We sell parts to people who fly small camera drones for sport, and want our own 5-inch FPV freestyle quadcopter frame.
It is sold bare: the owner fits motors, propellers, electronics, cameras and battery.

1. Volume is 20,000 kits a year. It is a mid-priced product, so cost counts, but tools of our own are acceptable.
2. It takes propellers of 127 to 130 mm and 2207 or 2306 motors (bell 28.5 mm, four M3 screws on a 16 mm circle). Each rotor pulls up to 16 N.
3. Take-off mass is 0.8 kg, with a 250 g battery and a 160 g action camera on board, at full throttle.
4. The bare frame weighs 200 g at most and fits in 255 x 245 x 65 mm.
5. A 100 N knock at any motor seat must not break it.
6. After a crash that ruins one corner, the owner repairs it with hand tools, leaves the electronics in, and doesn't buy a whole airframe.
7. The flight camera is 19 mm wide with M2 side screws. It must tilt up at least 25° and be shielded from vibration.
8. The action camera has the usual two-finger base with an M5 bolt.
9. Control boards, up to 37 mm square, have M3 holes on 30.5 or 20 mm squares. Their USB-C socket must be reachable with the frame closed. Video transmitters have M2 holes on 20 or 25.5 mm squares, or M3 on 30.5.
10. It also holds a 10 x 15 x 4 mm receiver, a 22 x 22 x 8 mm GPS module, an SMA aerial socket and two aerial tubes of 3 to 3.2 mm.
11. It stands on flat ground without resting on screw heads. Whatever scrapes on concrete must be cheap to replace.
12. The maker is a general workshop that also moulds. It can't cut carbon-fibre or glass-epoxy sheet, and its printers take no flexible filament.

## Design

## What the loads ask

Four rotors give 4 x 16 = 64 N against a weight of 0.8 x 9.81 = 7.8 N. At full throttle each kilogram on board therefore presses with 64 / 0.8 = 80 N. The battery loads the deck with 20 N and the action camera loads its mount with 12.8 N. These are small. The arms decide the structure: 16 N in flight and 100 N in a knock, at the end of a long lever.

The owner's motors drive the propellers directly. The frame has no drive or bearing of its own, only four rotor seats and two camera pivots set by hand.

## Where the rotors go

Propellers of 130 mm need more than 130 mm between axes. I set 135 mm fore and aft, which leaves 5 mm, and 180 mm across. The discs then reach in to 90 - 65 = 25 mm from the centre line, and the body beside them stays within 22.6 mm.

| Choice | Taken | Alternative, and why it loses |
|---|---|---|
| Rotor layout | Wide X, 180 x 135 mm | A square X on the same 225 mm diagonal has axes 159 mm apart. Its discs reach in to 14.5 mm and overlap the nose in plan |
| Arms | Four alike, separate | A one-piece cross needs a blank of about 220 x 160 mm, three times the area of four 128 x 22 mm blanks, and one broken corner scraps it all |
| Lower plate | Short, under the arm roots only | A second full-length plate adds about 106 x 30 x 2.5 mm of laminate, or 12 g |
| Arm material | Carbon-fibre sheet, 5 mm, bought in cut | Phenolic laminate, which the shop could rout itself, breaks at a knock of 40 to 70 N. 7075 arms of 4 mm would stand the knock at 382 MPa, but the set weighs some 19 g more and takes a frame of 192 g to about 211 g |

The last row has its price. The shop can't cut carbon sheet, so a supplier cuts all eight laminate pieces from it. They cost more than phenolic ones and weigh some 8 g more, 83 g against 75 g. Carbon also conducts, so the owner must tape the underside of the receiver, which lies on the floor, and set a bare video transmitter on spacers.

## Four roots and a keystone

Each arm is clamped by two M3 screws, 23 and 7.5 mm from its root's point. The motor axis is 81.5 mm beyond the outer screw. There the section is 11.2 mm wide less a 3.2 mm hole, and 5 mm thick:

- Section modulus: 8 x 5² / 6 = 33.3 mm³.
- Full thrust: 16 x 81.5 / 33.3 = 39 MPa.
- Knock: 100 x 81.5 / 33.3 = 244 MPa.

Phenolic laminate breaks somewhere between 100 and 170 MPa, so an arm of it would bear full thrust but fail at 40 to 70 N. Carbon sheet with fibres along the arm bears 600 MPa, 2.5 times what the knock asks. The edge of the screw hole can double the stress or more, though, so the supplier must give the sheet's bending strength with such a hole. At 60 GPa it bends 16 x 81.5³ / (3 x 60,000 x 117) = 0.4 mm under full thrust. At 4 mm thick the stress would rise by half and the bending would double, so 5 mm stays.

A knock from below loads the inner screw with 100 x 81.5 / 15.5 = 526 N, and one from above loads the outer screw with 526 + 100 = 626 N. An M3 screw at 0.4 N m clamps with about 670 N, too near to rule out a brief gap, but even the weakest ISO 7380 M3 screw bears some 3,200 N.

A keystone fills the space between the four pointed roots with 0.1 mm of play. A blow along one arm reaches the others before it shears screws. The keystone's ears are also the spacers of the board screws, so these clamp hard laminate only.

The outer screw passes the bottom plate, the arm and the middle plate. The inner screw clamps the arm to the middle plate, and its head lies in a 6 mm hole of the bottom plate, where a key still reaches it. With both out, the arm slides free while the board screws hold the plates and the keystone together.

## One long floor and a 25 mm bay

The middle plate runs from nose to tail and carries everything. Seventeen press nuts sit on its upper face, so every arm, board and skid screw goes in from below and pulls its nut tighter. Eight standoffs, all 25 mm long, carry the deck. The board screws end 20.5 mm above the floor, 4.5 mm below the deck.

Soft side panels slide over the middle standoffs. The right one has a 23 x 10.6 mm port for a USB-C plug. Motor leads leave through arches 5.8 mm high at the panels' feet. The battery lead drops through a window in the deck.

## A nose that holds two cameras

Two aluminium cheeks, 4 mm thick, stand either side of the flight camera. Each holds a silicone grommet, so no camera screw touches metal. A camera with one screw a side tilts from 0 to 45° in one of three holes. One with two screws uses an upper hole and an arc slot, and tilts to 30°.

The nose standoffs' screws clamp through soft TPU and take only 0.1 N m. The cheeks are therefore screwed to both plates and tie them at the nose.

The action camera's fingers enter two 3.2 mm gaps between three TPU prongs. An M5 bolt squeezes them against a nut trapped in the right prong.

## Tail and ground

One tail holder slides over the last two standoffs. It has a GPS pocket that leans back 28°, the SMA socket and two slit aerial bores. Leads run forward through its hollow keel.

A TPU guard on each arm tip ends in a runner that touches the ground. The belly is 6 mm up and its lowest screw head, 1.65 mm high, is 4.35 mm up. The motor screws' heads lie in slots of the guard and stop it from sliding off. Bumpers cover the lower half of the middle plate's edge at nose and tail, and skids lie under the floor before and behind the arms. The camera cheeks stand about 1.5 mm ahead of the front bumper, so a flat wall meets them before the bumper. This is still open: the bumper must reach past them, or they must be set back.

## Pieces and how they are made

At 20,000 a year, moulds suit the soft parts, and no printer here could make them.

| Pieces | Material | Process, and what it asks |
|---|---|---|
| 4 arms, keystone, 3 plates | Carbon-fibre and epoxy sheet | Bought in, routed by a supplier; rounded inside corners, fibres along each arm |
| 8 standoffs | Aluminium 7075-T6 | Turned, tapped, anodised |
| 2 camera cheeks | Aluminium 7075-T6 | Blanked from strip, tapped, tumbled, anodised; webs of 3.2 mm for the die |
| 2 camera inserts | Silicone | Compression moulded; they stretch into the cheeks |
| 4 guards, 2 strips, 2 panels, 2 bumpers, 2 skids, mount, tail holder, cover | TPU | Injection moulded; hollows cored, slides for cross holes |
| Battery pad | Rubber | Die cut, self-adhesive |
| Press nuts, brass inserts, screws | Stainless, brass, steel | Bought |

## Belly-up assembly, and repair

1. Press the nuts into the middle plate and turn it over. Fit each arm with its inner screw.
2. Drop in the keystone and side strips, lay on the bottom plate, and drive the arm and board screws.
3. Fit the receiver cover, cheeks, skids, bumpers and standoffs.
4. Slide on the panels and tail holder, and close the deck.
5. Add the camera mount, pad and guards.

An owner opens the deck and panels to fit the boards. The pad laps about 1 mm over two deck screw heads, so its edge must be peeled back to take them out, until its window is cut wider there.

## Check against the brief

| Need | Verdict |
|---|---|
| 1. Volume and price | Processes suit 20,000 a year; not costed, and the carbon pieces are still to be quoted. Twelve moulds are the main outlay |
| 2. Propellers, motors, thrust | Met: 5 mm between 130 mm propellers; M3 slots on the 16 mm circle and 29 mm of room for the 28.5 mm bell; 39 MPa at 16 N. Arms bend about 0.4 mm; flight behaviour is to be tested |
| 3. Battery and camera at full throttle | 20 N and 12.8 N; to be tested on the soft mount |
| 4. Mass and size | About 178 to 192 g, an estimate to be weighed; size met at 229 x 219 x 58 mm |
| 5. 100 N knock | Not yet shown for the arms: 244 MPa against 600 MPa, but without the stress peak at the screw hole's edge. Met for the screws: 626 N at most, where each bears some 3,200 N. A knock on a whole frame is to be tested |
| 6. Repair of one corner | Met: two frame screws and the motor's four, boards untouched |
| 7. Flight camera | Tilt met: 30° at the least, 45° with one screw a side. Damping to be tested |
| 8. Action camera | Met in size, with a thin M5 nut that the owner adds; grip to be tested |
| 9. Boards and USB | Boards met on the 30.5 mm square: room for 41 x 42 mm. A board on the 20 mm square needs the owner's own screws, and shorter screws in place of the 30 mm ones if it is over 27 mm wide. USB met only if the socket faces right, with its axis 11.1 to 15.1 mm above the floor. Video transmitters met: 2.2 mm holes on 20 and 25.5 mm squares, 3.2 mm holes on 30.5 mm |
| 10. Receiver, GPS, aerials | Met in size: 10.4 x 15.8 x 4.4 mm for the receiver, 22.4 x 22.5 x 8.2 mm for the GPS, a 6.5 mm hole for the SMA thread and 2.8 mm bores that grip the tubes; the snap and grip of TPU to be tested |
| 11. Ground and scrapes | Met on flat ground: 4.35 mm under the lowest head; the laden arms sag under 1 mm. The guards, skids and bumpers that scrape are separate mouldings; their price is not costed. Not met at the nose while the cheeks stand ahead of the bumper |
| 12. Shop limits | Met: the carbon pieces come cut, and the soft ones are moulded |

design.py (build123d, millimetres) builds the pieces and their assembly, and ends with product, the parts list, where each made piece names the folder of its shop programs. Its other words: bodies: what moves as one, the first standing still; joins: how the copies of a body hold; order: each copy with the way it comes from, and how far; carries: the load of its use; yearly: how many are made in a year; spec: the ratings, loads, sizes and flows of such a product. Part 1 of 2:

FILE: design.py
"""5-inch FPV freestyle quadcopter frame, sold bare. +x is its left side, the nose points to -y."""

import math

from build123d import *


# Rotor seats: a wide X, 225 mm across
MOTOR_X, MOTOR_Y = 90, 67.5
ARM_ANGLE = 30.5
ROTOR_THRUST = 16  # newtons, a 2207 motor at full throttle
BATTERY_KG, ACTION_CAMERA_KG, TAKE_OFF_KG = 0.25, 0.16, 0.8
CLIMB = 4 * ROTOR_THRUST / TAKE_OFF_KG  # newtons on each kilogram at full throttle
COS, SIN = math.cos(math.radians(ARM_ANGLE)), math.sin(math.radians(ARM_ANGLE))
ARM_LENGTH = MOTOR_X / COS
ROOT_Y = MOTOR_Y - ARM_LENGTH * SIN

# Levels
FOOT, SOLE = 6, 2.5  # the feet hold the belly 6 above the ground, and its lowest screw head 4.35
BOTTOM_T, ARM_T, MIDDLE_T, TOP_T, PAD_T = 2.5, 5, 2, 2.5, 2
BAY = 25
Z_ARM = FOOT + SOLE
Z_BOTTOM = Z_ARM - BOTTOM_T
Z_MIDDLE = Z_ARM + ARM_T
Z_FLOOR = Z_MIDDLE + MIDDLE_T
Z_TOP = Z_FLOOR + BAY
Z_DECK = Z_TOP + TOP_T

# Holes and fits
M2_CLEAR, M3_CLEAR = 2.2, 3.2
SINK_D, SMALL_SINK_D = 6.8, 4.5  # ISO 10642 M3 and M2
M2_HEAD_WAY, M3_HEAD_WAY = 4.2, 6  # pass an ISO 4762 M2 and an ISO 7380 M3 head
PLAY = 0.1
EDGE = 0.3
DRAFT = 1  # on the skids, the cover and the mount's cores; elsewhere the soft TPU draws without it

# Arm, from the motor axis outward; outlines are corners (x, y, radius)
ARM_HALF = 5.6
MOTOR_PCD, MOTOR_SLOT, SHAFT_RELIEF = 16, 4.3, 6.5  # 16 x 16 M3 motor face of a 2207 or 2306 motor
OUTER_BOLT, INNER_BOLT = 23, 7.5  # from the root's point
TONGUE_HALF, TONGUE, TONGUE_RAMP = 4.1, 15, 4  # with its two screws out, the mitred root slides out along the keystone
ROOT_X, ROOT_SHOULDER = PLAY / 2 - ARM_LENGTH, TONGUE_HALF * SIN / COS
MOTOR_ROOM = 29  # round a bell of 28.5
ARM_TIP = [(7, 11, 1.5), (13, 6.6, 20), (23, 2.4, 2)]
MOTOR_PAD = [(-7, 11.2, 1.5), (0, 8.6, 12), *ARM_TIP]
ARM_SHAFT = [(ROOT_X, 0, 1.5), (ROOT_X + ROOT_SHOULDER, TONGUE_HALF, 1.5), (ROOT_X + TONGUE, TONGUE_HALF, 4), (ROOT_X + TONGUE + TONGUE_RAMP, ARM_HALF, 4), (-13.5, ARM_HALF, 7)]
TIP_WINDOW = [(8.2, 1.7, 1.2), (11.8, 4.1, 1.2), (21, 0, 1.2)]
NECK_WINDOW = [(-14.8, 0, 0.9), (-8.2, 3.1, 0.9)]
SIDE_WINDOW = [(0, 4.9, 2), (5, 7.3, 0.85)]

# Standard board patterns: 30.5 and 20 mm stacks (between the panels, a speed controller to 44 x 46 that sits 3 to 4 above the floor, and a flight controller to 41 x 42), 20, 25.5 and 30.5 mm video transmitters
STACK, MINI_STACK = 30.5, 20
VIDEO_Y = 59
VIDEO_HOLES = [(20, M2_CLEAR), (25.5, M2_CLEAR), (30.5, M3_CLEAR)]

# Posts and screws of the left side; the right side mirrors them
NOSE_POST, FRONT_POST, REAR_POST, TAIL_POST = (15.5, -59), (10, -33), (10, 34), (10, 83.5)
POST_D, POST_THREAD, POST_CORE, POST_EDGE = 4.5, 8, 2.5, 0.2
FRONT_SKID_BOLT, REAR_SKID_BOLT = (15.5, -40.5), (5.3, 74.3)
MIDDLE_SKID_BOLT = (0, 40.5)
COVER_Y, COVER_PITCH = -47.5, (15, 15.4)
COVER_BOLTS = [(COVER_PITCH[0] / 2, COVER_Y + way * COVER_PITCH[1] / 2) for way in (-1, 1)]
NUT_FLATS, NUT_FLANGE, NUT_SHANK, NUT_HOLE, NUT_DEPTH = 4.8, 1.1, 4.05, 4, 1.5  # the shank ends inside the plate; its knurl, 4.4 over its crests, broaches the hole; drawn plain

# Middle plate
PLATE_NOSE = [(0, -78.2, 18), (12.8, -82.8, 3.5), (19, -66.5, 1.5), (16.4, -63.8, 1.7)]
PLATE_TAIL = [(14.3, 67.5, 3), (19.8, 72.5, 2), (13.6, 88, 4)]
MIDDLE_PLATE = [*PLATE_NOSE, (20.4, -59.5, 3), (15, -54, 3), (15, -49, 3), (18.4, -45.5, 3), (19.8, -37, 8), (25.6, -28, 4), (20.4, -17.5, 15), (18.4, -3, 70),
                (21.6, 18, 15), (25.6, 28, 4), (20.2, 35.5, 6), (18.4, 46, 3), (14.5, 49.5, 3), *PLATE_TAIL]
NOSE_WINDOW = [(1.8, -77, 1), (10.2, -59.5, 1.2), (1.8, -59.5, 1.2)]
CENTRE_WINDOW = [(0, -13, 2), (6.5, -7, 2), (6.5, 7, 2), (0, 13, 2)]
WIRE_WINDOW = [(0, 18, 1), (4.2, 27, 1)]
VIDEO_WINDOW = [(6.5, 49.5, 3), (6.5, 69.5, 3)]

# Bottom plate and keystone
WAIST_R = 95
BOTTOM_PLATE = [(0, -21.5, 6), (20.5, -32.5, 3), (24.6, -29.5, 2.5), (16.8, 0, WAIST_R), (24.6, 29.5, 2.5), (20.5, 32.5, 3), (0, 21.5, 6)]  # but for its waist
KEY_HALF, EAR_R = 13, 2.8  # the keystone's four ears are the spacers of the board screws
KEY_SLOT_X, KEY_SLOT, KEY_NECK = 9, (3, 11), 3  # a T slot in each side holds a side strip
KEY_WINDOW = [(0, -10, 2), (5.3, -6.5, 2), (5.3, 6.5, 2), (0, 10, 2)]

# Top plate and battery pad
DECK_NOSE = [(6, -66, 1.5), (9.6, -72.4, 1.8), (13.8, -72, 1.8), (20, -58.8, 3.5), (15.4, -51.5, 8), (14.8, -40, 15)]
DECK_SIDE = [(14.6, -6, 120), (15.4, 12, 60), (18.8, 29, 8), (14.8, 37.5, 10), (14.8, 72.5, 3)]
TOP_PLATE = [*DECK_NOSE, (18.6, -29, 6), *DECK_SIDE, (17.2, 77, 2), (13, 89, 3), (7, 89, 3), (5.4, 84, 3), (7.2, 79, 3), (4.5, 74.2, 2)]
PAD_FRONT = [(0, -17.2, 30), (10.5, -19, 2), (11, -28, 1), (18, -28, 1.5)]
BATTERY_PAD = [*PAD_FRONT, *DECK_SIDE, (16.8, 76.5, 1.5), (13.5, 78, 2), (9, 77.5, 3), (0, 63, 1.5)]
TRUSS_FRONT, TRUSS_REAR, TRUSS_HOLE = 0, 58.5, 3.5
TRUSS_SIDE = [(4.5, 0, 3), (11, 17.5, 0.85), (11, -17.5, 0.85)]
TRUSS_HUB_SIDE = [(11, 17.5, 0.85), (11, -17.5, 0.85), (4.3, -3.6, 0.85), (6.4, 0, 5), (4.3, 3.6, 0.85)]  # the rear cross has a round hub
TRUSS_END = [(0, 4.5, 1.2), (5.8, 13.5, 1.2), (0, 15.2, 9)]
TRUSS_LONG_END = [(0, -4.5, 1.2), (7.6, -16, 1.2)]
TRUSS_SHORT_END = [(0, 4.5, 1.2), (5.6, 12.6, 1.2)]
STRAP_WINDOW = [(5.5, -39, 2), (5.5, -29.5, 2), (10.4, -26.5, 2), (10.4, -19, 2), (0, -17.2, 30)]
LEAD_WINDOW = [(0, 18, 12), (7.5, 16.2, 2), (11, 21, 2), (10.5, 25, 2), (5.5, 29, 3), (5.5, 38.5, 2)]  # passes an XT60 plug
PAD_WINDOW = [(0, 18, 12), (7.5, 16.2, 2), (11, 21, 2), (10.6, 29.5, 1), (12.4, 32, 2), (11.8, 36.5, 2.5), (7.5, 36.6, 1), (6, 38.5, 1)]

# Camera cage, as (y, height above the floor, radius)
CAMERA_W = 19  # 19 mm micro camera with M2 side screws
CHEEK_T, CHEEK_EDGE, FLANGE_T = 4, 0.4, 0.6  # the cheek is blanked from strip, and tumbling rounds its edges
CHEEK_X, CHEEK_BACK = CAMERA_W / 2 + FLANGE_T, -61  # its back clears the nose post
TAB, TAB_DEPTH, TAB_END_ROOM = (-74.6, -70.6), MIDDLE_T - 0.2, 1  # in a slot of the floor, it keeps the cheek from turning on its screws
CHEEK_FOOT = [(-79.5, 0, 0.8), (TAB[0], 0, 0.5), (TAB[0], -TAB_DEPTH, 1), (TAB[1], -TAB_DEPTH, 1), (TAB[1], 0, 0.5), (CHEEK_BACK, 0, 0.8)]
CHEEK = [*CHEEK_FOOT, (CHEEK_BACK, 6, 4), (-62, 11, 8), (CHEEK_BACK, 17, 8), (CHEEK_BACK, BAY, 0.8), (-75.5, BAY, 7), (-82, 22, 7), (-85, 15.5, 1.5), (-79.5, 11, 4), (-77.8, 5, 7)]
CHEEK_WINDOW = [(-64.3, 21.6, 2), (-69.5, 21.7, 5), (-74.6, 17.3, 9), (-76.3, 11.6, 6), (-74.3, 5.2, 4), (-69, 3.3, 10), (-64.3, 3.3, 1.8), (-64.3, 7, 1.8),
                (-68, 9.2, 2), (-65.6, 13, 3), (-65.6, 16.7, 2), (-64.3, 18.4, 2)]  # leaves webs of 0.8 x the thickness; under the insert's flanges
CHEEK_BOLT = (CHEEK_X + CHEEK_T / 2, -66.5)  # M2, from each plate into the cheek's edge
CHEEK_THREAD = 5  # through to the window
INSERT = [(-61.2, 21, 2), (-69.5, 23, 6), (-75.2, 17.5, 9), (-77.4, 11, 10), (-75.6, 4.8, 5), (-69, 2.4, 12), (-62.4, 2.3, 2.4), (-62.2, 6.6, 2.4), (-67.2, 9.4, 1.6), (-65, 13, 3), (-65, 16.6, 1.5)]
CAMERA_HOLE = 1.8  # the silicone grips an M2 screw
PIVOTS = [(-70.2, 16.2), (-71.2, 13.2), (-72.2, 10.2)]  # a camera with one screw a side tilts in one of these from 0 to 45 degrees, held by the silicone's friction
UPPER_HOLE, ARC_R, ARC_FROM, ARC_SWEEP = (-66.2, 19.4), 14, 240, 30  # a camera with two screws a side, one above the other, tilts from 0 to 30 degrees

# Action camera mount: GoPro standard, a 3 mm middle prong, 3.2 mm gaps that clear R7.5 fingers, M5 bolt
MOUNT_T, MOUNT_EDGE = 3, 1.4
MOUNT_BASE = [(6, -65.6, 2), (9.6, -73.2, 2.2), (14.4, -72.8, 2.2), (20.4, -58.8, 3.5), (15, -50.5, 8), (14.7, -40, 15), (18.4, -28.6, 1.8), (6, -28.6, 3), (5.4, -36.5, 1.5)]
PRONG, PRONG_GAP, PRONG_R, PRONG_EDGE, FINGER_ROOM = 3, 3.2, 6, 0.7, 7.7
BOLT_Y, BOLT_Z, BOLT_D = -53.5, 9.2, 5  # the TPU grips the bolt
PRONG_SLOPES = (57, 46)  # front and rear, in degrees
PRONG_ROOT, PRONG_BLEND = 2.2, 1.5  # the prongs begin this high, inside the base, and blend into it
PRONG_X, PRONG_HOLLOW, PRONG_RIDGE = 9.6, 45, 1.5  # the outer prongs' flanks are hollow in plan, and flare toward the screws
PRONG_FLANK = [(PRONG_X + 5, 0, 0), (PRONG_X + 0.3, 3.8, 3), (PRONG_X - 0.2, 16, 0)]
ROOT_CORE_AT, ROOT_CORE = (7.4, -52.5), (18, 2.2, 3.2)  # cores each outer prong's root from below
TRAP_FLATS, TRAP_X = 7.7, -6.5  # in the right prong; grips an ISO 4035 M5 nut, 8 across its flats and 2.7 high

# Side panel
SLEEVE_D, SLEEVE_BORE, PANEL_WALL = 8.4, 4.7, 1.5
PANEL_PLAN = [(14, -33, 0), (14, -27.6, 2), (29, -15.5, 0), (29, 15.2, 0), (13, 31.2, 0)]
PANEL_ROOM = [(12.4, FRONT_POST[1] + SLEEVE_D / 2, 0), (12.4, -27, 2), (27, -15.2, 0), (27, 15.1, 0), (12.3, REAR_POST[1] - SLEEVE_D / 2, 0)]
FLANK_X, PANEL_R, PANEL_CORNER, PANEL_NOSE_R = 24, 140, 2.4, 2  # its upright flank is hollow in plan
SHOULDER_Z, ROOF_X, ROOF_EDGE = 21.2, 17, 15.5
SKIRT_X, SKIRT_H, SKIRT_WALL = 21, 3.9, 1  # under the speed controller's edge it turns in to the floor
DRAIN_Z, DRAIN_D = 2, 1.5  # a row of holes in the skirt, spaced like the vents
ARCH_X, ARCH_H, ARCH_R, ARCH_SILL = (14.8, 22.8), 5.8, 1.5, 2.7  # through both end walls, for the motor leads and the speed controller's corners
VENT_X, VENTS = 19.9, [(0, 1.5), (3.3, 1.6), (6.8, 1.8), (10.8, 2), (15, 2.2)]  # y each way, and diameter; the row follows the flank
STRAP_NOTCH = [(14, -16, 0), (18.2, -12, 1), (18.2, 11, 1), (14, 15.5, 0)]
SIDE_SLOT = [(-12.6, 13.9, 0.5), (-12, 15.4, 0.6), (-5, 16.4, 25), (10.8, 15.7, 0.7), (8.6, 12.2, 1.2)]  # tapers to the front
USB_PORT_AT, USB_PORT = (0, 13.1), (23, 10.6)  # in the right panel, for the 12.35 x 6.5 body of a USB-C plug
GILL_Y, GILL_Z, GILL = -23.9, (9.7, 15.6), (5.8, 2)

# Side strip
STRIP_X, STRIP_WALL, STRIP_END = 21, 2.2, 19
GROOVE_W, GROOVE_DEPTH, GROOVE_PITCH = 0.5, 0.25, 1.8

# Arm guard
GUARD_NOSE = [(23, 6, 5), (27.6, 2, 2.5)]
GUARD_WALL = [(8, 10.2, 0), (9.4, 11.7, 0.8), (17.5, 7, 10), *GUARD_NOSE]
GUARD_SOLE = [(-15.3, 5, 3), (-7, 11, 1.5), (0, 8.5, 12), (8.4, 11.2, 1.5), (22, 3, 0)]  # but for its edge
CAP_BLANK = [(15, 7.5, 0), *GUARD_NOSE]
CAP_SCALLOPS = [(16.4, 0, 1.8), (19.8, 2.6, 0.5), (17, 4.4, 0.8), (19, 8, 0), (12, 8, 0)]
GUARD_LIP, CAP_T, CAP_EDGE = 0.3, 2, 1.3
TOE_FROM, TOE_TO, TOE_DROP, TOE_EDGE, NOSE_RAKE = 13, 19.5, 2.5, 1.2, 3.5
SOLE_EDGE, SOLE_BOSS, SOLE_BOSS_H = 0.8, 17.6, 1.4
RUNNER_SIDE, RUNNER_END = [(9.5, FOOT, 0), (13, 0, 3), (20, 0, 3), (24, FOOT - TOE_DROP + 1, 0)], [(1.5, 0, 1), (4.2, FOOT, 0)]  # the foot under the toe
BARB_AT, BARB_D, BARB_H, BARB_TAPER = 18.1, 2, 0.7, 0.2
RAMP_FROM, RAMP_ANGLE = 17.5, 35  # the barb's lead-in begins at the cap's edge

# Bumpers, skids and receiver cover
BUMPER_T, BUMPER_RIM = 2, 1
FRONT_BUMPER = [(0, -79.6, 18), (13.6, -84.4, 5), (21.4, -66, 1.8), (17.6, -64, 0.6), (20.8, -59.5, 3), (15.6, -54.8, 2.5), (11.6, -56.5, 2), (11.6, -59.8, 0.6), (8.6, -59.8, 1), (2.4, -73, 1.5)]
FRONT_RIM_END, REAR_RIM_END = -66.8, 72
REAR_BUMPER = [(0, 79, 0), (13, 79, 2), (19.2, 69.4, 1), (22.6, 70.6, 1.5), (15.4, 90, 5)]
SKID_WALL, SKID_BOSS, SKID_SINK = 1.2, 8.4, 2  # the skids' hollows, and the bosses that their screw heads are sunk in
FRONT_BOSSES, REAR_BOSSES = [(FRONT_SKID_BOLT, 35)], [(MIDDLE_SKID_BOLT, -90), (REAR_SKID_BOLT, 50)]  # each screw, and the way its boss runs into the wall
FRONT_SKID = [(11.3, -59.5, 1.5), (11.3, -54.2, 1), (15.6, -53.4, 1.5), (15.8, -49.4, 3), (19.6, -45.8, 3), (22, -36.3, 1.5)]
REAR_SKID = [(14, 30, 3), (21.8, 34.6, 1.5), (19.2, 46.2, 3), (15.4, 50, 3), (15.2, 65, 3), (18, 69.4, 1.5), (10.2, 73, 2), (9.8, 78.7, 3)]
COVER_H, COVER_WALL, COVER_EDGE = 5.5, 1.1, 0.7  # its room takes a receiver to 10 x 15 x 4.2 that lies across
COVER_BOSS_R, COVER_WAIST, COVER_BLEND = 2.5, 1, 3  # a round boss at each corner, and the walls set back between them
COVER_NOTCH, BRASS_D, BRASS_L = (7, 2), 3, 4

# Tail holder, built square to its GPS tray
TRAY_AT, TRAY_TILT = (91.3, 27.2), 28
DECK_END = TRAY_AT[0]
TRAY, TRAY_WALL = (27.5, 26.5, 11), 2  # takes a 22 x 22 x 8 GPS module
GPS_ROOM, GPS_LIP = (22.4, 8.2), 1.6  # width and height; a lip at each end snaps over the module
LIP_WINDOW = 6.5  # under each lip, in the right wall
KEEL_TOP, KEEL_BOTTOM, KEEL_DEPTH, KEEL_R = 11.5, 9, 13.5, 1.8
SOCKET_Y, SOCKET_HALF, SOCKET_TOP, SOCKET_T, SOCKET_BOSS, SOCKET_RISE = 36.5, 7.5, 13, 1.7, 9, 0.8
SOCKET_BOTTOM = -11.5
SOCKET_SIDE = [(TRAY[1], SOCKET_BOTTOM, 0), (37.5, SOCKET_BOTTOM, 1), (42.5, 1, 6), (42.5, SOCKET_TOP, 0.5), (30.5, SOCKET_TOP, 0.5), (30.5, 0, 1), (TRAY[1], 0, 0)]
SOCKET_ROOM = (8.3, 9.6)  # holds the SMA's hexagon, 8 across its flats and 9.2 across its corners
SMA_D = 6.5  # SMA bulkhead socket, 1/4-36
AERIAL_Y, AERIAL_WEB = 33, (29.3, 6)  # the web that ties the tubes to the socket begins at this y and ends at this z
AERIAL_TIP, AERIAL_SPLAY, AERIAL_D, AERIAL_L = (15.4, 13), 24, 7, 28
AERIAL_BORE, AERIAL_GRIP, AERIAL_SLIT = 2.8, 16, 2  # grips a 3 to 3.2 mm aerial tube down to a stop; slit at the back so that it can be cored
LOOP_AT, LOOP_D, LOOP_L, LOOP_BORE, LOOP_EDGE = (18.4, -19.2), 8.4, 27, 3.2, 0.8
SLEEVE_WINDOW, SLEEVE_WINDOW_AT = (4, 12.4), (10.8, 16)
WIRE_GAP = 8  # under the web between the sleeves
WIRE_WAY, WIRE_WAY_Z, COAX_WAY = (11.2, 7.5), 19, (17, -2)  # ways for the GPS lead and the aerial's cable
SOCKET_GRIP = 5  # the length that holds the hexagon; below it the socket, like the keel, is cored to the tray's wall


def both(*points):
    """Each point and its mirror image on the right side."""
    return [(side * x, y) for x, y in points for side in (1, -1)]


def four(x, y):
    return both((x, -y), (x, y))


def across_y(half):
    """The corners of an outline that is symmetric about the y axis, from its +x half."""
    return [*half, *[(-x, y, r) for x, y, r in reversed(half) if x]]


def across_x(half):
    return [*half, *[(x, -y, r) for x, y, r in reversed(half) if y]]


def moved(corners, dy=0, sx=1, sy=1):
    return [(sx * x, sy * y + dy, r) for x, y, r in corners]


def outline(corners):
    """A face from corners (x, y, radius)."""
    if sum(a[0] * b[1] - b[0] * a[1] for a, b in zip(corners, [*corners[1:], corners[0]])) < 0:
        corners = corners[::-1]
    with BuildSketch() as sketch:
        Polygon(*[corner[:2] for corner in corners], align=None)
        for x, y, radius in corners:
            if radius:
                fillet(sketch.vertices().sort_by_distance((x, y, 0))[0], radius)
    return sketch.sketch


def on_arm(distance):
    """The place on the left rear arm's centre line, so far from its root."""
    return distance * COS, ROOT_Y + distance * SIN


def arm_place(sx, sy, z):
    return Pos(sx * MOTOR_X, sy * MOTOR_Y, z) * Rot(0, 0, math.degrees(math.atan2(sy * SIN, sx * COS)))


CORNERS = [(1, -1), (-1, -1), (1, 1), (-1, 1)]
POSTS = both(NOSE_POST, FRONT_POST, REAR_POST, TAIL_POST)
OUTER_BOLTS, INNER_BOLTS = four(*on_arm(OUTER_BOLT)), four(*on_arm(INNER_BOLT))  # in the order of the corners
ARM_BOLTS = OUTER_BOLTS + INNER_BOLTS
BOARD_BOLTS, MINI_BOLTS = four(STACK / 2, STACK / 2), four(MINI_STACK / 2, MINI_STACK / 2)
SKID_BOLTS = [*both(FRONT_SKID_BOLT, REAR_SKID_BOLT), MIDDLE_SKID_BOLT]
NUTS = ARM_BOLTS + BOARD_BOLTS + SKID_BOLTS
VIDEO_SLOTS = [(x, VIDEO_Y + y, math.degrees(math.atan2(y, x))) for x, y in four(VIDEO_HOLES[0][0] / 2, VIDEO_HOLES[0][0] / 2)]  # innermost hole, and the way to the others
TRUSS_WINDOWS = [*[moved(window, y, sx=side) for window, y in ((TRUSS_SIDE, TRUSS_FRONT), (TRUSS_HUB_SIDE, TRUSS_REAR)) for side in (1, -1)],  # shared by the top plate and the battery pad
                 *[across_y(moved(TRUSS_END, TRUSS_FRONT, sy=way)) for way in (1, -1)], across_y(moved(TRUSS_LONG_END, TRUSS_REAR))]
TRAY_PLACE = Pos(0, *TRAY_AT) * Rot(-TRAY_TILT, 0, 0)
UPRIGHT = TRAY_PLACE.inverse()
PLUMB, AFT = Plane(UPRIGHT).z_dir, Plane(UPRIGHT).y_dir  # the frame's z and y, as the tray sees them


def arm_edge(x, half=ARM_HALF):
    """The y of the rear arm's forward edge at x, less the play."""
    return ROOT_Y + (x * SIN - half - PLAY) / COS


def motor_slots(width):
    with BuildSketch() as sketch:
        with PolarLocations(MOTOR_PCD / 2, 4, 45):
            SlotOverall(MOTOR_SLOT - M3_CLEAR + width, width)
    return sketch.sketch


def truss():
    with BuildSketch() as sketch:
        for window in TRUSS_WINDOWS:
            add(outline(window))
        with Locations((0, TRUSS_FRONT), (0, TRUSS_REAR)):
            Circle(TRUSS_HOLE / 2)
    return sketch.sketch


def arm_sketch():
    with BuildSketch() as sketch:
        add(outline(across_x(ARM_SHAFT + MOTOR_PAD)))
        for window in (across_x(TIP_WINDOW), across_x(NECK_WINDOW), across_y(SIDE_WINDOW), across_y(moved(SIDE_WINDOW, sy=-1))):
            add(outline(window), mode=Mode.SUBTRACT)
        add(motor_slots(M3_CLEAR), mode=Mode.SUBTRACT)
        Circle(SHAFT_RELIEF / 2, mode=Mode.SUBTRACT)
        with Locations((OUTER_BOLT - ARM_LENGTH, 0), (INNER_BOLT - ARM_LENGTH, 0)):
            Circle(M3_CLEAR / 2, mode=Mode.SUBTRACT)
    return sketch.sketch


def make_arm():
    with BuildPart() as arm:
        extrude(arm_sketch(), ARM_T)
        chamfer(arm.faces().sort_by(Axis.Z)[-1].outer_wire().edges(), EDGE)
    return arm.part


def strip_key(play):
    """The T on the back of a side strip or, with play, its slot in the keystone."""
    (depth, length), neck = [size / 2 - PLAY + play for size in KEY_SLOT], KEY_NECK / 2 - PLAY + play
    return outline(across_x([(KEY_SLOT_X - depth, length, 1.1 + play), (KEY_SLOT_X + depth, length, 1.1 + play), (KEY_SLOT_X + depth, neck, 0.6 - play), (STRIP_X - 1, neck, 0)]))


def keystone_sketch():
    """Its points and flanks lie within the play of the four arm roots, and take a blow before the screws do."""
    shoulder, ear = 2 * TONGUE_HALF * SIN, STACK / 2
    tip, heel = ear + EAR_R, ear - EAR_R
    end = [(KEY_HALF, MINI_STACK / 2, 1.5), (tip, heel, EAR_R), (tip, arm_edge(tip, TONGUE_HALF), EAR_R), (shoulder, arm_edge(shoulder, TONGUE_HALF), 1.2), (0, ROOT_Y - PLAY, 1.5)]
    with BuildSketch() as sketch:
        add(outline(across_y(moved(end[::-1], sy=-1) + end)))
        add(outline(across_y(KEY_WINDOW)), mode=Mode.SUBTRACT)
        with PolarLocations(0, 2):
            add(strip_key(PLAY), mode=Mode.SUBTRACT)
        with Locations(*BOARD_BOLTS, *MINI_BOLTS):
            Circle(M3_CLEAR / 2, mode=Mode.SUBTRACT)
    return sketch.sketch


def make_keystone():
    with BuildPart() as keystone:
        extrude(keystone_sketch(), ARM_T)
        chamfer(keystone.faces().sort_by(Axis.Z)[-1].outer_wire().edges(), EDGE)
    return keystone.part


def bottom_plate_sketch():
    """The heads of the inner arm screws lie in it, and are its pilots."""
    with BuildSketch() as sketch:
        add(outline(across_y(BOTTOM_PLATE)))
        add(outline(across_y(KEY_WINDOW)), mode=Mode.SUBTRACT)
        with Locations(*OUTER_BOLTS, *BOARD_BOLTS, *MINI_BOLTS):
            Circle(M3_CLEAR / 2, mode=Mode.SUBTRACT)
        with Locations(*INNER_BOLTS):
            Circle(M3_HEAD_WAY / 2, mode=Mode.SUBTRACT)
    return sketch.sketch


def make_bottom_plate():
    with BuildPart() as plate:
        extrude(bottom_plate_sketch(), BOTTOM_T)
        chamfer(plate.faces().sort_by(Axis.Z)[0].outer_wire().edges(), EDGE)
        with Locations(*[from_below(point, 0) for point in BOARD_BOLTS]):
            CounterSinkHole(M3_CLEAR / 2, SINK_D / 2, counter_sink_angle=90)
    return plate.part


def middle_plate_sketch():
    with BuildSketch() as sketch:
        add(outline(across_y(MIDDLE_PLATE)))
        for window in (NOSE_WINDOW, moved(NOSE_WINDOW, sx=-1), across_y(CENTRE_WINDOW), across_y(WIRE_WINDOW), across_y(VIDEO_WINDOW)):
            add(outline(window), mode=Mode.SUBTRACT)
        with Locations(*both((CHEEK_X + CHEEK_T / 2, sum(TAB) / 2))):
            RectangleRounded(CHEEK_T + 2 * PLAY, TAB[1] - TAB[0] + 2 * TAB_END_ROOM, 0.85, mode=Mode.SUBTRACT)
        with Locations(*POSTS, *MINI_BOLTS):
            Circle(M3_CLEAR / 2, mode=Mode.SUBTRACT)
        with Locations(*NUTS):
            Circle(NUT_HOLE / 2, mode=Mode.SUBTRACT)
        with Locations(*both(*COVER_BOLTS, CHEEK_BOLT)):
            Circle(M2_CLEAR / 2, mode=Mode.SUBTRACT)
        for pitch, hole in VIDEO_HOLES:
            with Locations((0, VIDEO_Y)), GridLocations(pitch, pitch, 2, 2):
                Circle(hole / 2, mode=Mode.SUBTRACT)
    return sketch.sketch


def make_middle_plate():
    with BuildPart() as plate:
        extrude(middle_plate_sketch(), MIDDLE_T)
        chamfer(plate.faces().sort_by(Axis.Z)[-1].outer_wire().edges(), EDGE)
    return plate.part


def top_plate_sketch():
    with BuildSketch() as sketch:
        add(outline(across_y(TOP_PLATE)))
        add(truss(), mode=Mode.SUBTRACT)
        for window in (STRAP_WINDOW, LEAD_WINDOW, moved(TRUSS_SHORT_END, TRUSS_REAR)):
            add(outline(across_y(window)), mode=Mode.SUBTRACT)
        with Locations(*POSTS):
            Circle(M3_CLEAR / 2, mode=Mode.SUBTRACT)
        with Locations(*both(CHEEK_BOLT)):
            Circle(M2_CLEAR / 2, mode=Mode.SUBTRACT)
    return sketch.sketch


def make_top_plate():
    with BuildPart() as plate:
        extrude(top_plate_sketch(), TOP_T)
        chamfer(plate.faces().sort_by(Axis.Z)[-1].outer_wire().edges(), EDGE)
        with Locations(Plane.XY.offset(TOP_T)):
            with Locations(*both(REAR_POST, TAIL_POST)):
                CounterSinkHole(M3_CLEAR / 2, SINK_D / 2, counter_sink_angle=90)
            with Locations(*both(CHEEK_BOLT)):
                CounterSinkHole(M2_CLEAR / 2, SMALL_SINK_D / 2, counter_sink_angle=90)
    return plate.part


def make_battery_pad():
    with BuildPart() as pad:
        with BuildSketch():
            add(outline(across_y(BATTERY_PAD)))
            add(truss(), mode=Mode.SUBTRACT)
            add(outline(across_y(PAD_WINDOW)), mode=Mode.SUBTRACT)
        extrude(amount=PAD_T)
    return pad.part


def cheek_threads():
    """The mouth of each M2 thread, looking into it."""
    return [Plane((CHEEK_BOLT[1], level, CHEEK_T / 2), z_dir=(0, way, 0)) for level, way in ((0, 1), (BAY, -1))]


def make_camera_cheek():
    with BuildPart() as cheek:
        extrude(outline(CHEEK), CHEEK_T)
        faces = cheek.faces().sort_by(Axis.Z)
        fillet(faces[0].edges() + faces[-1].edges(), CHEEK_EDGE)
        extrude(outline(CHEEK_WINDOW), CHEEK_T, mode=Mode.SUBTRACT)
        with BuildSketch(*cheek_threads()):
            Circle(2 / 2)  # M2
        extrude(amount=CHEEK_THREAD, mode=Mode.SUBTRACT)
    return cheek.part


def make_camera_insert():
    """A grommet: its waist fills the cheek's window, and a flange lies on each face."""
    with BuildPart() as insert:
        extrude(outline(CHEEK_WINDOW), CHEEK_T)
        extrude(outline(INSERT), -FLANGE_T)
        extrude(Plane.XY.offset(CHEEK_T) * outline(INSERT), FLANGE_T)
        faces = insert.faces().sort_by(Axis.Z)
        fillet(faces[0].edges() + faces[-1].edges(), 0.3)
        with BuildSketch():
            with Locations(*PIVOTS, UPPER_HOLE):
                Circle(CAMERA_HOLE / 2)
            SlotArc(Edge.make_circle(ARC_R, Plane((*UPPER_HOLE, 0)), ARC_FROM, ARC_FROM + ARC_SWEEP), CAMERA_HOLE)
        extrude(amount=2 * CHEEK_T, both=True, mode=Mode.SUBTRACT)
    return insert.part


def prong_side():
    """Two slopes that rise to a round crown about the bolt."""
    front, rear = map(math.radians, PRONG_SLOPES)
    feet = [(BOLT_Y + way * (PRONG_R + BOLT_Z * math.cos(slope)) / math.sin(slope), 0, 0) for way, slope in ((-1, front), (1, rear))]
    lean, reach = (front - rear) / 2, PRONG_R / math.cos((front + rear) / 2)
    return Plane.YZ * outline([*feet, (BOLT_Y - reach * math.sin(lean), BOLT_Z + reach * math.cos(lean), PRONG_R)])


def rims(piece):
    """The edges that run over a prong's crown, from right to left."""
    return piece.edges().filter_by(lambda edge: edge.center().Z > BOLT_Z + PRONG_R / 2 and edge.geom_type != GeomType.LINE).sort_by(Axis.X)


def middle_prong():
    with BuildPart() as prong:
        extrude(prong_side(), PRONG / 2, both=True)
        fillet(rims(prong), PRONG_EDGE)
        split(bisect_by=Plane.XY.offset(PRONG_ROOT))
    return prong.part


def outer_prong():
    hub = PRONG_X + PRONG_HOLLOW
    with BuildPart() as prong:
        extrude(Pos(PRONG / 2 + PRONG_GAP) * prong_side(), 2 * PRONG_X)
        with BuildSketch(Plane.XZ.offset(-BOLT_Y)):
            add(outline([*PRONG_FLANK, (hub, PRONG_FLANK[-1][1], 0), (hub, 0, 0)]))
        revolve(axis=Axis((hub, BOLT_Y, 0), (0, 0, 1)), mode=Mode.SUBTRACT)
        fillet(rims(prong)[-1], PRONG_RIDGE)
        fillet(rims(prong)[0], PRONG_EDGE)
        split(bisect_by=Plane.XY.offset(PRONG_ROOT))
    return prong.part


def mount_bolt_way(reach):
    """The bolt's hole and, in the right prong, the trap for its nut, out to x = -reach."""
    with BuildPart() as way:
        with BuildSketch(Plane.YZ.offset(TRAP_X)), Locations((BOLT_Y, BOLT_Z)):
            RegularPolygon(TRAP_FLATS / 2, 6, major_radius=False)
        extrude(amount=-reach - TRAP_X)
        with Locations((0, BOLT_Y, BOLT_Z)):
            Cylinder(BOLT_D / 2, 2 * PRONG_FLANK[0][0], rotation=(0, 90, 0))
    return way.part


def root_cores():
    with BuildPart() as cores:
        with BuildSketch(), Locations(*both(ROOT_CORE_AT)):
            SlotOverall(*ROOT_CORE[:2], rotation=90)
        extrude(amount=ROOT_CORE[2], taper=DRAFT)
    return cores.part


def make_camera_mount():
    with BuildPart() as mount:
        extrude(outline(across_y(MOUNT_BASE)), MOUNT_T)
        fillet(mount.faces().sort_by(Axis.Z)[-1].edges(), MOUNT_EDGE)
        prong = outer_prong()
        add([middle_prong(), prong, mirror(prong, Plane.YZ, mode=Mode.PRIVATE)])
        fillet(mount.edges(Select.NEW), PRONG_BLEND)
        with Locations(*[(side * (PRONG + PRONG_GAP) / 2, BOLT_Y, BOLT_Z) for side in (1, -1)]):
            Cylinder(FINGER_ROOM, PRONG_GAP, rotation=(0, 90, 0), mode=Mode.SUBTRACT)
        add([mount_bolt_way(PRONG_FLANK[0][0]), root_cores()], mode=Mode.SUBTRACT)
        with Locations(*both(NOSE_POST, FRONT_POST)):
            Hole(M3_CLEAR / 2)
    return mount.part


def panel_plan(corners):
    return outline([(FRONT_POST[0], corners[0][1], 0), *corners, (REAR_POST[0], corners[-1][1], 0)])


def panel_body(plan, inset):
    """The panel's outside or, one wall further in, the room behind it."""
    pitch = (BAY - SHOULDER_Z) / (FLANK_X - ROOF_X)
    drop = inset * math.hypot(1, pitch)
    lean = (FLANK_X - SKIRT_X) / SKIRT_H
    foot = SKIRT_X - inset * SKIRT_WALL / PANEL_WALL * math.hypot(1, lean)
    flank = [(foot - lean, -1, 0), (FLANK_X - inset, (FLANK_X - inset - foot) / lean, PANEL_CORNER - inset),
             (FLANK_X - inset, SHOULDER_Z - drop + pitch * inset, PANEL_CORNER - inset), (ROOF_X - (1 + drop) / pitch, BAY + 1, 0)]
    with BuildPart() as body:
        extrude(panel_plan(plan), BAY)
        with BuildSketch(Plane.XZ):
            add(outline([*flank, (2 * FLANK_X, BAY + 1, 0), (2 * FLANK_X, -1, 0)]))
        revolve(axis=Axis((FLANK_X + PANEL_R, 0, 0), (0, 0, 1)), mode=Mode.SUBTRACT)
    return body.part


def panel_room():
    with BuildPart() as room:
        add(panel_body(PANEL_ROOM, PANEL_WALL))
        with BuildSketch():
            add(panel_plan(PANEL_ROOM))
            Rectangle(2 * ROOF_EDGE, 100, mode=Mode.INTERSECT)
        extrude(amount=BAY)
    return room.part


def roof_openings():
    row = FLANK_X + PANEL_R - VENT_X
    with BuildSketch(Plane.XY.offset(SHOULDER_Z - 1)) as sketch:
        add(outline(STRAP_NOTCH))
        for y, d in VENTS:
            with Locations(*{(VENT_X + row - math.sqrt(row ** 2 - y ** 2), way * y) for way in (1, -1)}):
                Circle(d / 2)
    return sketch.sketch


def panel_arches():
    with BuildPart() as arches:
        with BuildSketch(Plane.XZ.offset(REAR_POST[1]), Plane.XZ.offset(-STACK / 2)), Locations((sum(ARCH_X) / 2, 0)):
            RectangleRounded(ARCH_X[1] - ARCH_X[0], 2 * ARCH_H, ARCH_R)
            Rectangle(ARCH_X[1] - ARCH_X[0] - 1, 2 * ARCH_SILL, align=(Align.MIN, Align.CENTER))
        extrude(amount=STACK / 2 - REAR_POST[1])
    return arches.part


def side_panel(opening):
    """As it stands on the left, with this opening in its flank."""
    with BuildPart() as panel:
        add(panel_body(PANEL_PLAN, 0))
        fillet(panel.edges().filter_by(lambda edge: edge.center().X > ROOF_X + 2 and edge.center().Y < -15 and 1 < edge.center().Z < BAY - 0.1), PANEL_NOSE_R)
        add(panel_room(), mode=Mode.SUBTRACT)
        extrude(roof_openings(), BAY, mode=Mode.SUBTRACT)
        add(panel_arches(), mode=Mode.SUBTRACT)
        with BuildSketch(Plane.YZ):
            add(opening)
            with Locations(*[(GILL_Y, z) for z in GILL_Z]):
                SlotOverall(*GILL)
            with Locations(*{(way * y, DRAIN_Z) for y, _ in VENTS[:-1] for way in (1, -1)}):
                Circle(DRAIN_D / 2)
        extrude(amount=2 * FLANK_X, mode=Mode.SUBTRACT)
        with Locations(FRONT_POST, REAR_POST):
            Cylinder(SLEEVE_D / 2, BAY, align=(Align.CENTER, Align.CENTER, Align.MIN))
            Hole(SLEEVE_BORE / 2)
    return panel.part


def make_left_panel():
    return side_panel(outline(SIDE_SLOT))


def make_right_panel():
    with BuildSketch() as port, Locations(USB_PORT_AT):
        RectangleRounded(*USB_PORT, 1.5)
    with BuildPart() as panel:
        add(side_panel(port.sketch))
        mirror(about=Plane.YZ, mode=Mode.REPLACE)
    return panel.part


def make_side_strip():
    """Closes the gap between the plates from arm to arm; its key lies in the keystone."""
    with BuildPart() as strip:
        with BuildSketch():
            with Locations((STRIP_X + WAIST_R, 0)):
                Circle(WAIST_R + STRIP_WALL)
                Circle(WAIST_R, mode=Mode.SUBTRACT)
            Rectangle(4 * STRIP_X, 2 * STRIP_END, mode=Mode.INTERSECT)
            add(strip_key(0))
        extrude(amount=ARM_T)
        with Locations(*[(STRIP_X + WAIST_R, 0, (ARM_T + way * GROOVE_PITCH) / 2) for way in (1, -1)]):
            Cylinder(WAIST_R + GROOVE_DEPTH, GROOVE_W, mode=Mode.SUBTRACT)
    return strip.part


def guard_pocket():
    with BuildSketch() as sketch:
        add(outline(across_x([(0, 8.6, 0), *ARM_TIP])))
        offset(amount=PLAY)
    return sketch.sketch


def make_arm_guard():
    """The arm's tip lies between its sole and its cap. The heads of the motor screws pass through the sole, bear on the arm, and lock the guard against sliding off."""
    top, nose, toe = Z_MIDDLE + CAP_T, GUARD_WALL[-1][0], FOOT - TOE_DROP
    with BuildPart() as guard:
        extrude(outline(across_x(GUARD_WALL)), Z_MIDDLE + GUARD_LIP)
        with BuildSketch(Plane.XZ):
            add(outline([(0, FOOT, 0), (TOE_FROM, FOOT, 6), (TOE_TO, toe, 4), (nose - NOSE_RAKE, toe, 4), (nose + 0.1, Z_ARM - 0.5, 0), (nose + 0.1, top, 0), (0, top, 0)]))
        extrude(amount=20, both=True, mode=Mode.INTERSECT)
        underside = guard.edges().filter_by(lambda edge: edge.bounding_box().max.Z < Z_ARM and edge.center().X > GUARD_WALL[0][0] + 0.1)
        fillet(underside.filter_by(lambda edge: abs(edge.center().Y) > 0.1 or edge.center().X > nose - 0.1), TOE_EDGE)
        with BuildPart() as sole:
            extrude(Plane.XY.offset(FOOT) * outline(across_x(GUARD_SOLE)), SOLE)
            chamfer(sole.faces().sort_by(Axis.Z)[0].edges(), SOLE_EDGE)
            with Locations((0, 0, FOOT + SOLE_EDGE)):
                Cone(SOLE_BOSS / 2 - SOLE_EDGE, SOLE_BOSS / 2, SOLE_BOSS_H + SOLE_EDGE, align=(Align.CENTER, Align.CENTER, Align.MAX))
        with BuildPart() as runner:
            with BuildSketch(Plane.XZ):
                add(outline([*RUNNER_SIDE, (RUNNER_SIDE[-1][0], FOOT, 0)]))
            extrude(amount=20, both=True)
            with BuildSketch(Plane.YZ):
                add(outline(across_y(RUNNER_END)))
            extrude(amount=nose, mode=Mode.INTERSECT)
        extrude(Plane.XY.offset(Z_ARM) * guard_pocket(), top, mode=Mode.SUBTRACT)
        with BuildPart() as cap:
            extrude(Plane.XY.offset(Z_MIDDLE + PLAY) * outline(across_x(CAP_BLANK)), CAP_T)
            fillet(cap.faces().sort_by(Axis.Z)[-1].edges().sort_by(Axis.X)[1:], CAP_EDGE)
            with BuildPart() as barb:
                with Locations((BARB_AT, 0, Z_MIDDLE + PLAY)):
                    Cone(BARB_D / 2 - BARB_TAPER, BARB_D / 2, BARB_H + PLAY, align=(Align.CENTER, Align.CENTER, Align.MAX))
                split(bisect_by=Plane((RAMP_FROM, 0, Z_MIDDLE + PLAY)).rotated((0, RAMP_ANGLE, 0)))
            extrude(outline(across_x(CAP_SCALLOPS)), 2 * top, mode=Mode.SUBTRACT)
        with Locations((0, 0, Z_MIDDLE - PLAY)):
            Cylinder(MOTOR_ROOM / 2, CAP_T, align=(Align.CENTER, Align.CENTER, Align.MIN), mode=Mode.SUBTRACT)
        extrude(motor_slots(M3_HEAD_WAY), Z_ARM, mode=Mode.SUBTRACT)
        Hole(SHAFT_RELIEF / 2)
    return guard.part


def video_screw_ways():
    """Room under the floor for the heads of the video transmitter's screws"""
    span = (VIDEO_HOLES[-1][0] - VIDEO_HOLES[0][0]) / math.sqrt(2)
    with BuildSketch() as sketch:
        with Locations(*[Pos(x, y) * Rot(0, 0, angle) for x, y, angle in VIDEO_SLOTS]):
            with Locations((span / 2, 0)):
                SlotCenterToCenter(span, M2_HEAD_WAY)
            with Locations((span, 0)):
                Circle(M3_HEAD_WAY / 2)
    return sketch.sketch


def bumper(corners, post, rim_end):
    """A flat shoe under one end of the middle plate, with a rim round the plate's edge."""
    with BuildPart() as shoe:
        extrude(outline(across_y(corners)), BUMPER_T + BUMPER_RIM)
        chamfer(shoe.faces().sort_by(Axis.Z)[0].edges(), 0.4)
        with BuildSketch(Plane.XY.offset(BUMPER_T)):
            add(outline(across_y(MIDDLE_PLATE)))
            offset(amount=PLAY)
            Rectangle(60, 2 * abs(rim_end))
        extrude(amount=BUMPER_RIM, mode=Mode.SUBTRACT)
        with Locations(*both(post)):
            Hole(M3_CLEAR / 2)
    return shoe.part


def make_front_bumper():
    with BuildPart() as shoe:
        add(bumper(FRONT_BUMPER, NOSE_POST, FRONT_RIM_END))
        with Locations(*both(CHEEK_BOLT)):
            Hole(M2_HEAD_WAY / 2)
    return shoe.part


def make_rear_bumper():
    with BuildPart() as shoe:
        add(bumper(REAR_BUMPER, TAIL_POST, REAR_RIM_END))
        extrude(video_screw_ways(), BUMPER_T, mode=Mode.SUBTRACT)
    return shoe.part


def skid(corners, bosses, ways):
    """A shallow tray under the middle plate, as deep as the arms; its ways pass the screws that it covers."""
    with BuildPart() as tray:
        extrude(Plane.XY.offset(ARM_T) * outline(across_y(corners)), ARM_T, dir=(0, 0, -1), taper=DRAFT)
        fillet(tray.faces().sort_by(Axis.Z)[0].edges(), 0.8)
        with BuildSketch(Plane.XY.offset(SKID_WALL)):
            add(outline(across_y(corners)))
            offset(amount=-SKID_WALL)
            for (x, y), angle in bosses:
                with Locations(Pos(x, y) * Rot(0, 0, angle), Pos(-x, y) * Rot(0, 0, 180 - angle)), Locations((SKID_BOSS / 2, 0)):
                    SlotCenterToCenter(SKID_BOSS, SKID_BOSS, mode=Mode.SUBTRACT)
        extrude(amount=ARM_T, mode=Mode.SUBTRACT)
        with Locations(*[from_below(point, 0) for point in both(*[bolt for bolt, _ in bosses])]):
            CounterBoreHole(M3_CLEAR / 2, M3_HEAD_WAY / 2, SKID_SINK)
        extrude(ways, ARM_T, mode=Mode.SUBTRACT)
    return tray.part


def make_front_skid():
    with BuildSketch() as ways, Locations(*both(*COVER_BOLTS)):
        Circle(M2_HEAD_WAY / 2)
    return skid(FRONT_SKID, FRONT_BOSSES, ways.sketch)


def make_rear_skid():
    with BuildSketch() as ways:
        add(video_screw_ways())
        with Locations(*both(REAR_POST)):
            Circle(M3_HEAD_WAY / 2)
    return skid(REAR_SKID, REAR_BOSSES, ways.sketch)


def cover_bosses():
    with BuildSketch() as sketch, Locations(*both(*COVER_BOLTS)):
        Circle(COVER_BOSS_R)
    return sketch.sketch


def cover_box(inset):
    with BuildSketch() as sketch, Locations((0, COVER_Y)):
        Rectangle(*[pitch + 2 * (COVER_BOSS_R - COVER_WAIST - inset) for pitch in COVER_PITCH])
    return sketch.sketch


def cover_room():
    with BuildSketch() as sketch:
        add(cover_box(COVER_WALL))
        add(cover_bosses(), mode=Mode.SUBTRACT)
    return sketch.sketch


def make_receiver_cover():
    with BuildPart() as cover:
        with BuildSketch() as plan:
            add([cover_box(0), cover_bosses()])
            fillet(plan.vertices(), COVER_BLEND)
        extrude(amount=COVER_H, taper=DRAFT)
        fillet(cover.faces().sort_by(Axis.Z)[-1].edges(), COVER_EDGE)
        extrude(cover_room(), COVER_H - COVER_WALL, mode=Mode.SUBTRACT)
        with Locations((0, COVER_Y)):
            Box(2 * COVER_PITCH[0], COVER_NOTCH[0], 2 * COVER_NOTCH[1], mode=Mode.SUBTRACT)
        with Locations(Plane.XY.offset(COVER_H)), Locations(*both(*COVER_BOLTS)):
            CounterBoreHole(M2_CLEAR / 2, BRASS_D / 2, BRASS_L)
    return cover.part


def aerial_plane(side):
    """At the tip of a receiver aerial's tube, looking down its bore."""
    splay = math.radians(AERIAL_SPLAY)
    return Plane((side * AERIAL_TIP[0], AERIAL_Y, AERIAL_TIP[1]), x_dir=(side * math.cos(splay), 0, -math.sin(splay)), z_dir=(-side * math.sin(splay), 0, -math.cos(splay)))


def gps_room(right):
    """The GPS pocket, out to x = -right."""
    with BuildPart() as room:
        with Locations((-right, TRAY_WALL, TRAY_WALL)):
            Box(right + GPS_ROOM[0] / 2, TRAY[1] - 2 * TRAY_WALL, GPS_ROOM[1], align=Align.MIN)
        with Locations((-GPS_ROOM[0] / 2, TRAY[1] / 2, TRAY_WALL)):
            Box(right, TRAY[1] - 2 * TRAY_WALL - 2 * LIP_WINDOW, GPS_ROOM[1], align=(Align.MAX, Align.CENTER, Align.MIN), mode=Mode.SUBTRACT)
    return room.part


def tray_openings(reach):
    """Plumb from above: the mouth between the lips, and the well under the module."""
    ceiling, lean = TRAY_WALL + GPS_ROOM[1], math.tan(math.radians(TRAY_TILT))
    front, rear = TRAY_WALL + GPS_LIP, TRAY[1] - TRAY_WALL - GPS_LIP + (TRAY[2] - ceiling) * lean
    well_front, well_rear = front + GPS_ROOM[1] * lean, TRAY[1] - TRAY_WALL - LIP_WINDOW
    with BuildPart() as openings:
        with BuildSketch(Plane.XY.offset(TRAY_WALL)), Locations((0, well_front)):
            Rectangle(2 * KEEL_TOP, well_rear - well_front - 1, align=(Align.CENTER, Align.MIN))
        extrude(amount=KEEL_DEPTH / PLUMB.Z, dir=-PLUMB)
        with BuildSketch(Plane.XZ):
            add(outline(across_y([(KEEL_BOTTOM - TRAY_WALL, -KEEL_DEPTH, 0), (KEEL_TOP - TRAY_WALL, TRAY_WALL, 0)])))
        extrude(amount=-TRAY[1], mode=Mode.INTERSECT)
        with BuildSketch(Plane.YZ):
            Polygon((well_front, TRAY_WALL), (well_rear, TRAY_WALL), (well_rear, ceiling), (rear, ceiling), (rear - reach * lean, ceiling + reach), (front - reach * lean, ceiling + reach), align=None)
        extrude(amount=GPS_ROOM[0] / 2, both=True)
    return openings.part


def socket_room(reach):
    """Plumb from below: room for the SMA's body, and the way for its cable into the well."""
    ceiling, lean = SOCKET_TOP - SOCKET_T, math.tan(math.radians(TRAY_TILT))
    front, rear = SOCKET_Y - SOCKET_ROOM[1] / 2, SOCKET_Y + SOCKET_ROOM[1] / 2
    with BuildPart() as room:
        for top, half in ((ceiling, SOCKET_ROOM[0] / 2), (ceiling - SOCKET_GRIP, SOCKET_HALF - TRAY_WALL)):
            with BuildSketch(Plane.YZ):
                Polygon(COAX_WAY, (COAX_WAY[0] + (reach + COAX_WAY[1]) * lean, -reach), (rear + (reach + ceiling) * lean, -reach), (rear + (ceiling - top) * lean, top), (front, top), (front, COAX_WAY[1]), align=None)
            extrude(amount=half, both=True)
    return room.part


def front_openings(reach):
    """Level from the front: a window in each sleeve, the gap under their web, and the way from the well to the rear bay."""
    x, y = TAIL_POST
    with BuildPart() as openings:
        with BuildSketch(Plane(UPRIGHT * Plane.XZ.offset(1 - y).location)), Locations(*both(SLEEVE_WINDOW_AT)):
            SlotOverall(SLEEVE_WINDOW[1], SLEEVE_WINDOW[0], rotation=90)
        extrude(amount=reach)
        with BuildSketch(Plane(UPRIGHT * Plane.XZ.offset(-y - SLEEVE_D / 2).location)):
            Rectangle(2 * x - SLEEVE_D, WIRE_GAP, align=(Align.CENTER, Align.MIN))
        extrude(amount=reach)
        with BuildSketch(Plane(UPRIGHT * Plane.XZ.offset(-DECK_END - TRAY[1] / 2).location)), Locations((0, WIRE_WAY_Z)):
            RectangleRounded(*WIRE_WAY, 1.5)
        extrude(amount=reach)
    return openings.part

def aerial_clips(reach):
    """Level from the back: the bore of each aerial tube, and its slit."""
    with BuildPart() as clips:
        for side in (1, -1):
            tip = aerial_plane(side)
            with BuildSketch(tip):
                Circle(AERIAL_BORE / 2)
            extrude(amount=AERIAL_GRIP)
            with BuildSketch(Plane(tip.origin, x_dir=tip.z_dir, z_dir=(0, 1, 0))):
                Rectangle(AERIAL_GRIP, AERIAL_SLIT, align=(Align.MIN, Align.CENTER))
            extrude(amount=reach, dir=AFT)
    return clips.part


def between_aerials(top, bottom):
    """The outline in XZ between the axes of the aerial tubes, from z = top down to z = bottom."""
    x = lambda z: AERIAL_TIP[0] - (AERIAL_TIP[1] - z) * math.tan(math.radians(AERIAL_SPLAY))
    return across_y([(x(bottom), bottom, 0), (x(top), top, 0)])


def make_tail_holder():
    x, y = TAIL_POST
    with BuildPart() as holder:
        with BuildSketch(Plane(UPRIGHT)):
            with Locations(*both(TAIL_POST)):
                Circle(SLEEVE_D / 2)
            with Locations((0, y)):
                Rectangle(2 * x, SLEEVE_D / 2, align=(Align.CENTER, Align.MIN))
        extrude(amount=BAY)
        with BuildPart() as keel:
            with BuildSketch(Plane.XZ.offset(KEEL_DEPTH)):
                add(outline(across_y([(KEEL_BOTTOM, -KEEL_DEPTH, 1.5), (KEEL_TOP, 0, 0)])))
            extrude(amount=-TRAY[1] - KEEL_DEPTH)
            with BuildSketch(Plane(UPRIGHT * Plane.YZ.location)):
                Polygon((y + 2, 0), (y + 60, 0), (y + 60, 2 * BAY), (DECK_END, 2 * BAY), (DECK_END, BAY), (y + 2, BAY), align=None)
            extrude(amount=TRAY[0], both=True, mode=Mode.INTERSECT)
            with BuildSketch(Plane.YZ):
                add(outline([(-KEEL_DEPTH, -KEEL_DEPTH, 0), (TRAY[1], -KEEL_DEPTH, KEEL_R), (TRAY[1], 0, 0), (-KEEL_DEPTH, 0, 0)]))
            extrude(amount=TRAY[0], both=True, mode=Mode.INTERSECT)
        Box(*TRAY, align=(Align.CENTER, Align.MIN, Align.MIN))
        with BuildSketch(Plane.YZ):
            add(outline(SOCKET_SIDE))
        extrude(amount=SOCKET_HALF, both=True)
        with Locations((0, SOCKET_Y, SOCKET_TOP)):
            Cone(SOCKET_BOSS / 2 + SOCKET_RISE, SOCKET_BOSS / 2, SOCKET_RISE, align=(Align.CENTER, Align.CENTER, Align.MIN))
            Hole(SMA_D / 2, SOCKET_T + SOCKET_RISE)
        with BuildPart() as tubes:
            with BuildSketch(aerial_plane(1), aerial_plane(-1)):
                Circle(AERIAL_D / 2)
            extrude(amount=AERIAL_L)
            with BuildSketch(Plane.XZ.offset(-AERIAL_Y)):
                add(outline(between_aerials(AERIAL_WEB[1], -AERIAL_WEB[1])))
            extrude(amount=AERIAL_Y - AERIAL_WEB[0])
            split(bisect_by=Plane.XY.offset(SOCKET_BOTTOM))
        with BuildPart() as loop, Locations((0, *LOOP_AT)):
            Cylinder(LOOP_D / 2, LOOP_L, rotation=(0, 90, 0))
            fillet(loop.edges().filter_by(GeomType.CIRCLE), LOOP_EDGE)
            Box(2 * KEEL_BOTTOM, LOOP_D / 2, -KEEL_DEPTH - LOOP_AT[1], align=(Align.CENTER, Align.CENTER, Align.MIN))
            Cylinder(LOOP_BORE / 2, LOOP_L, rotation=(0, 90, 0), mode=Mode.SUBTRACT)
        for room in (gps_room(TRAY[0]), tray_openings(2), socket_room(KEEL_DEPTH), front_openings(30), aerial_clips(AERIAL_D)):
            add(room, mode=Mode.SUBTRACT)
        with BuildSketch(Plane(UPRIGHT)), Locations(*both(TAIL_POST)):
            Circle(SLEEVE_BORE / 2)
        extrude(amount=BAY, mode=Mode.SUBTRACT)
    return holder.part


def make_standoff():
    with BuildPart() as post:
        Cylinder(POST_D / 2, BAY, align=(Align.CENTER, Align.CENTER, Align.MIN))
        chamfer(post.edges().filter_by(GeomType.CIRCLE), POST_EDGE)
        Hole(POST_CORE / 2)
        with Locations((0, 0, POST_THREAD / 2), (0, 0, BAY - POST_THREAD / 2)):
            Cylinder(3 / 2, POST_THREAD, mode=Mode.SUBTRACT)  # M3
    return post.part


def make_press_nut():
    with BuildPart() as nut:
        with BuildSketch():
            RegularPolygon(NUT_FLATS / 2, 6, major_radius=False, rotation=30)
        extrude(amount=NUT_FLANGE)
        Cylinder(NUT_SHANK / 2, NUT_DEPTH, align=(Align.CENTER, Align.CENTER, Align.MAX))
        Hole(3 / 2)
    return nut.part


def make_brass_insert():
    with BuildPart() as insert:
        Cylinder(BRASS_D / 2, BRASS_L, align=(Align.CENTER, Align.CENTER, Align.MAX))
        Hole(2 / 2)
    return insert.part


def socket_screw(head, d, length, key, key_depth):
    """head: its half section (radius, z) from the shank to the axis."""
    with BuildPart() as screw:
        with BuildSketch(Plane.XZ):
            add(outline([(0, -length, 0), (0.4 * d, -length, 0), (d / 2, 0.1 * d - length, 0), *head]))
        revolve(axis=Axis.Z)
        with BuildSketch(Plane.XY.offset(head[-1][1])):
            RegularPolygon(key / 2, 6, major_radius=False)
        extrude(amount=-key_depth, mode=Mode.SUBTRACT)
    return screw.part


def make_button_screw(length):
    """ISO 7380 M3."""
    return socket_screw([(1.5, 0, 0), (2.85, 0, 0), (2.85, 0.3, 0), (2.1, 1.4, 2), (1.3, 1.65, 0), (0, 1.65, 0)], 3, length, 2, 1.1)


def make_countersunk_screw(length):
    """ISO 10642 M3."""
    return socket_screw([(1.5, -1.86, 0), (3.36, 0, 0), (0, 0, 0)], 3, length, 2, 1.1)


def make_small_countersunk_screw(length):
    """ISO 10642 M2."""
    return socket_screw([(1, -1.24, 0), (2.24, 0, 0), (0, 0, 0)], 2, length, 1.3, 0.8)


def make_cap_screw(length):
    """ISO 4762 M2."""
    return socket_screw([(1, 0, 0), (1.9, 0, 0), (1.9, 2, 0.2), (0, 2, 0)], 2, length, 1.5, 1)


def from_below(point, z):
    return Pos(*point, z) * Rot(180, 0, 0)


def cheek_place(x):
    return Pos(x, 0, Z_FLOOR) * Plane.YZ.location


if __name__ == "__main__":
    arm, guard, strip, cheek, insert = make_arm(), make_arm_guard(), make_side_strip(), make_camera_cheek(), make_camera_insert()
    post, nut, brass = make_standoff(), make_press_nut(), make_brass_insert()
    button = {length: make_button_screw(length) for length in (6, 8, 10, 12)}
    countersunk = {length: make_countersunk_screw(length) for length in (8, 30)}
    small_countersunk, cap = make_small_countersunk_screw(5), {length: make_cap_screw(length) for length in (5, 6)}
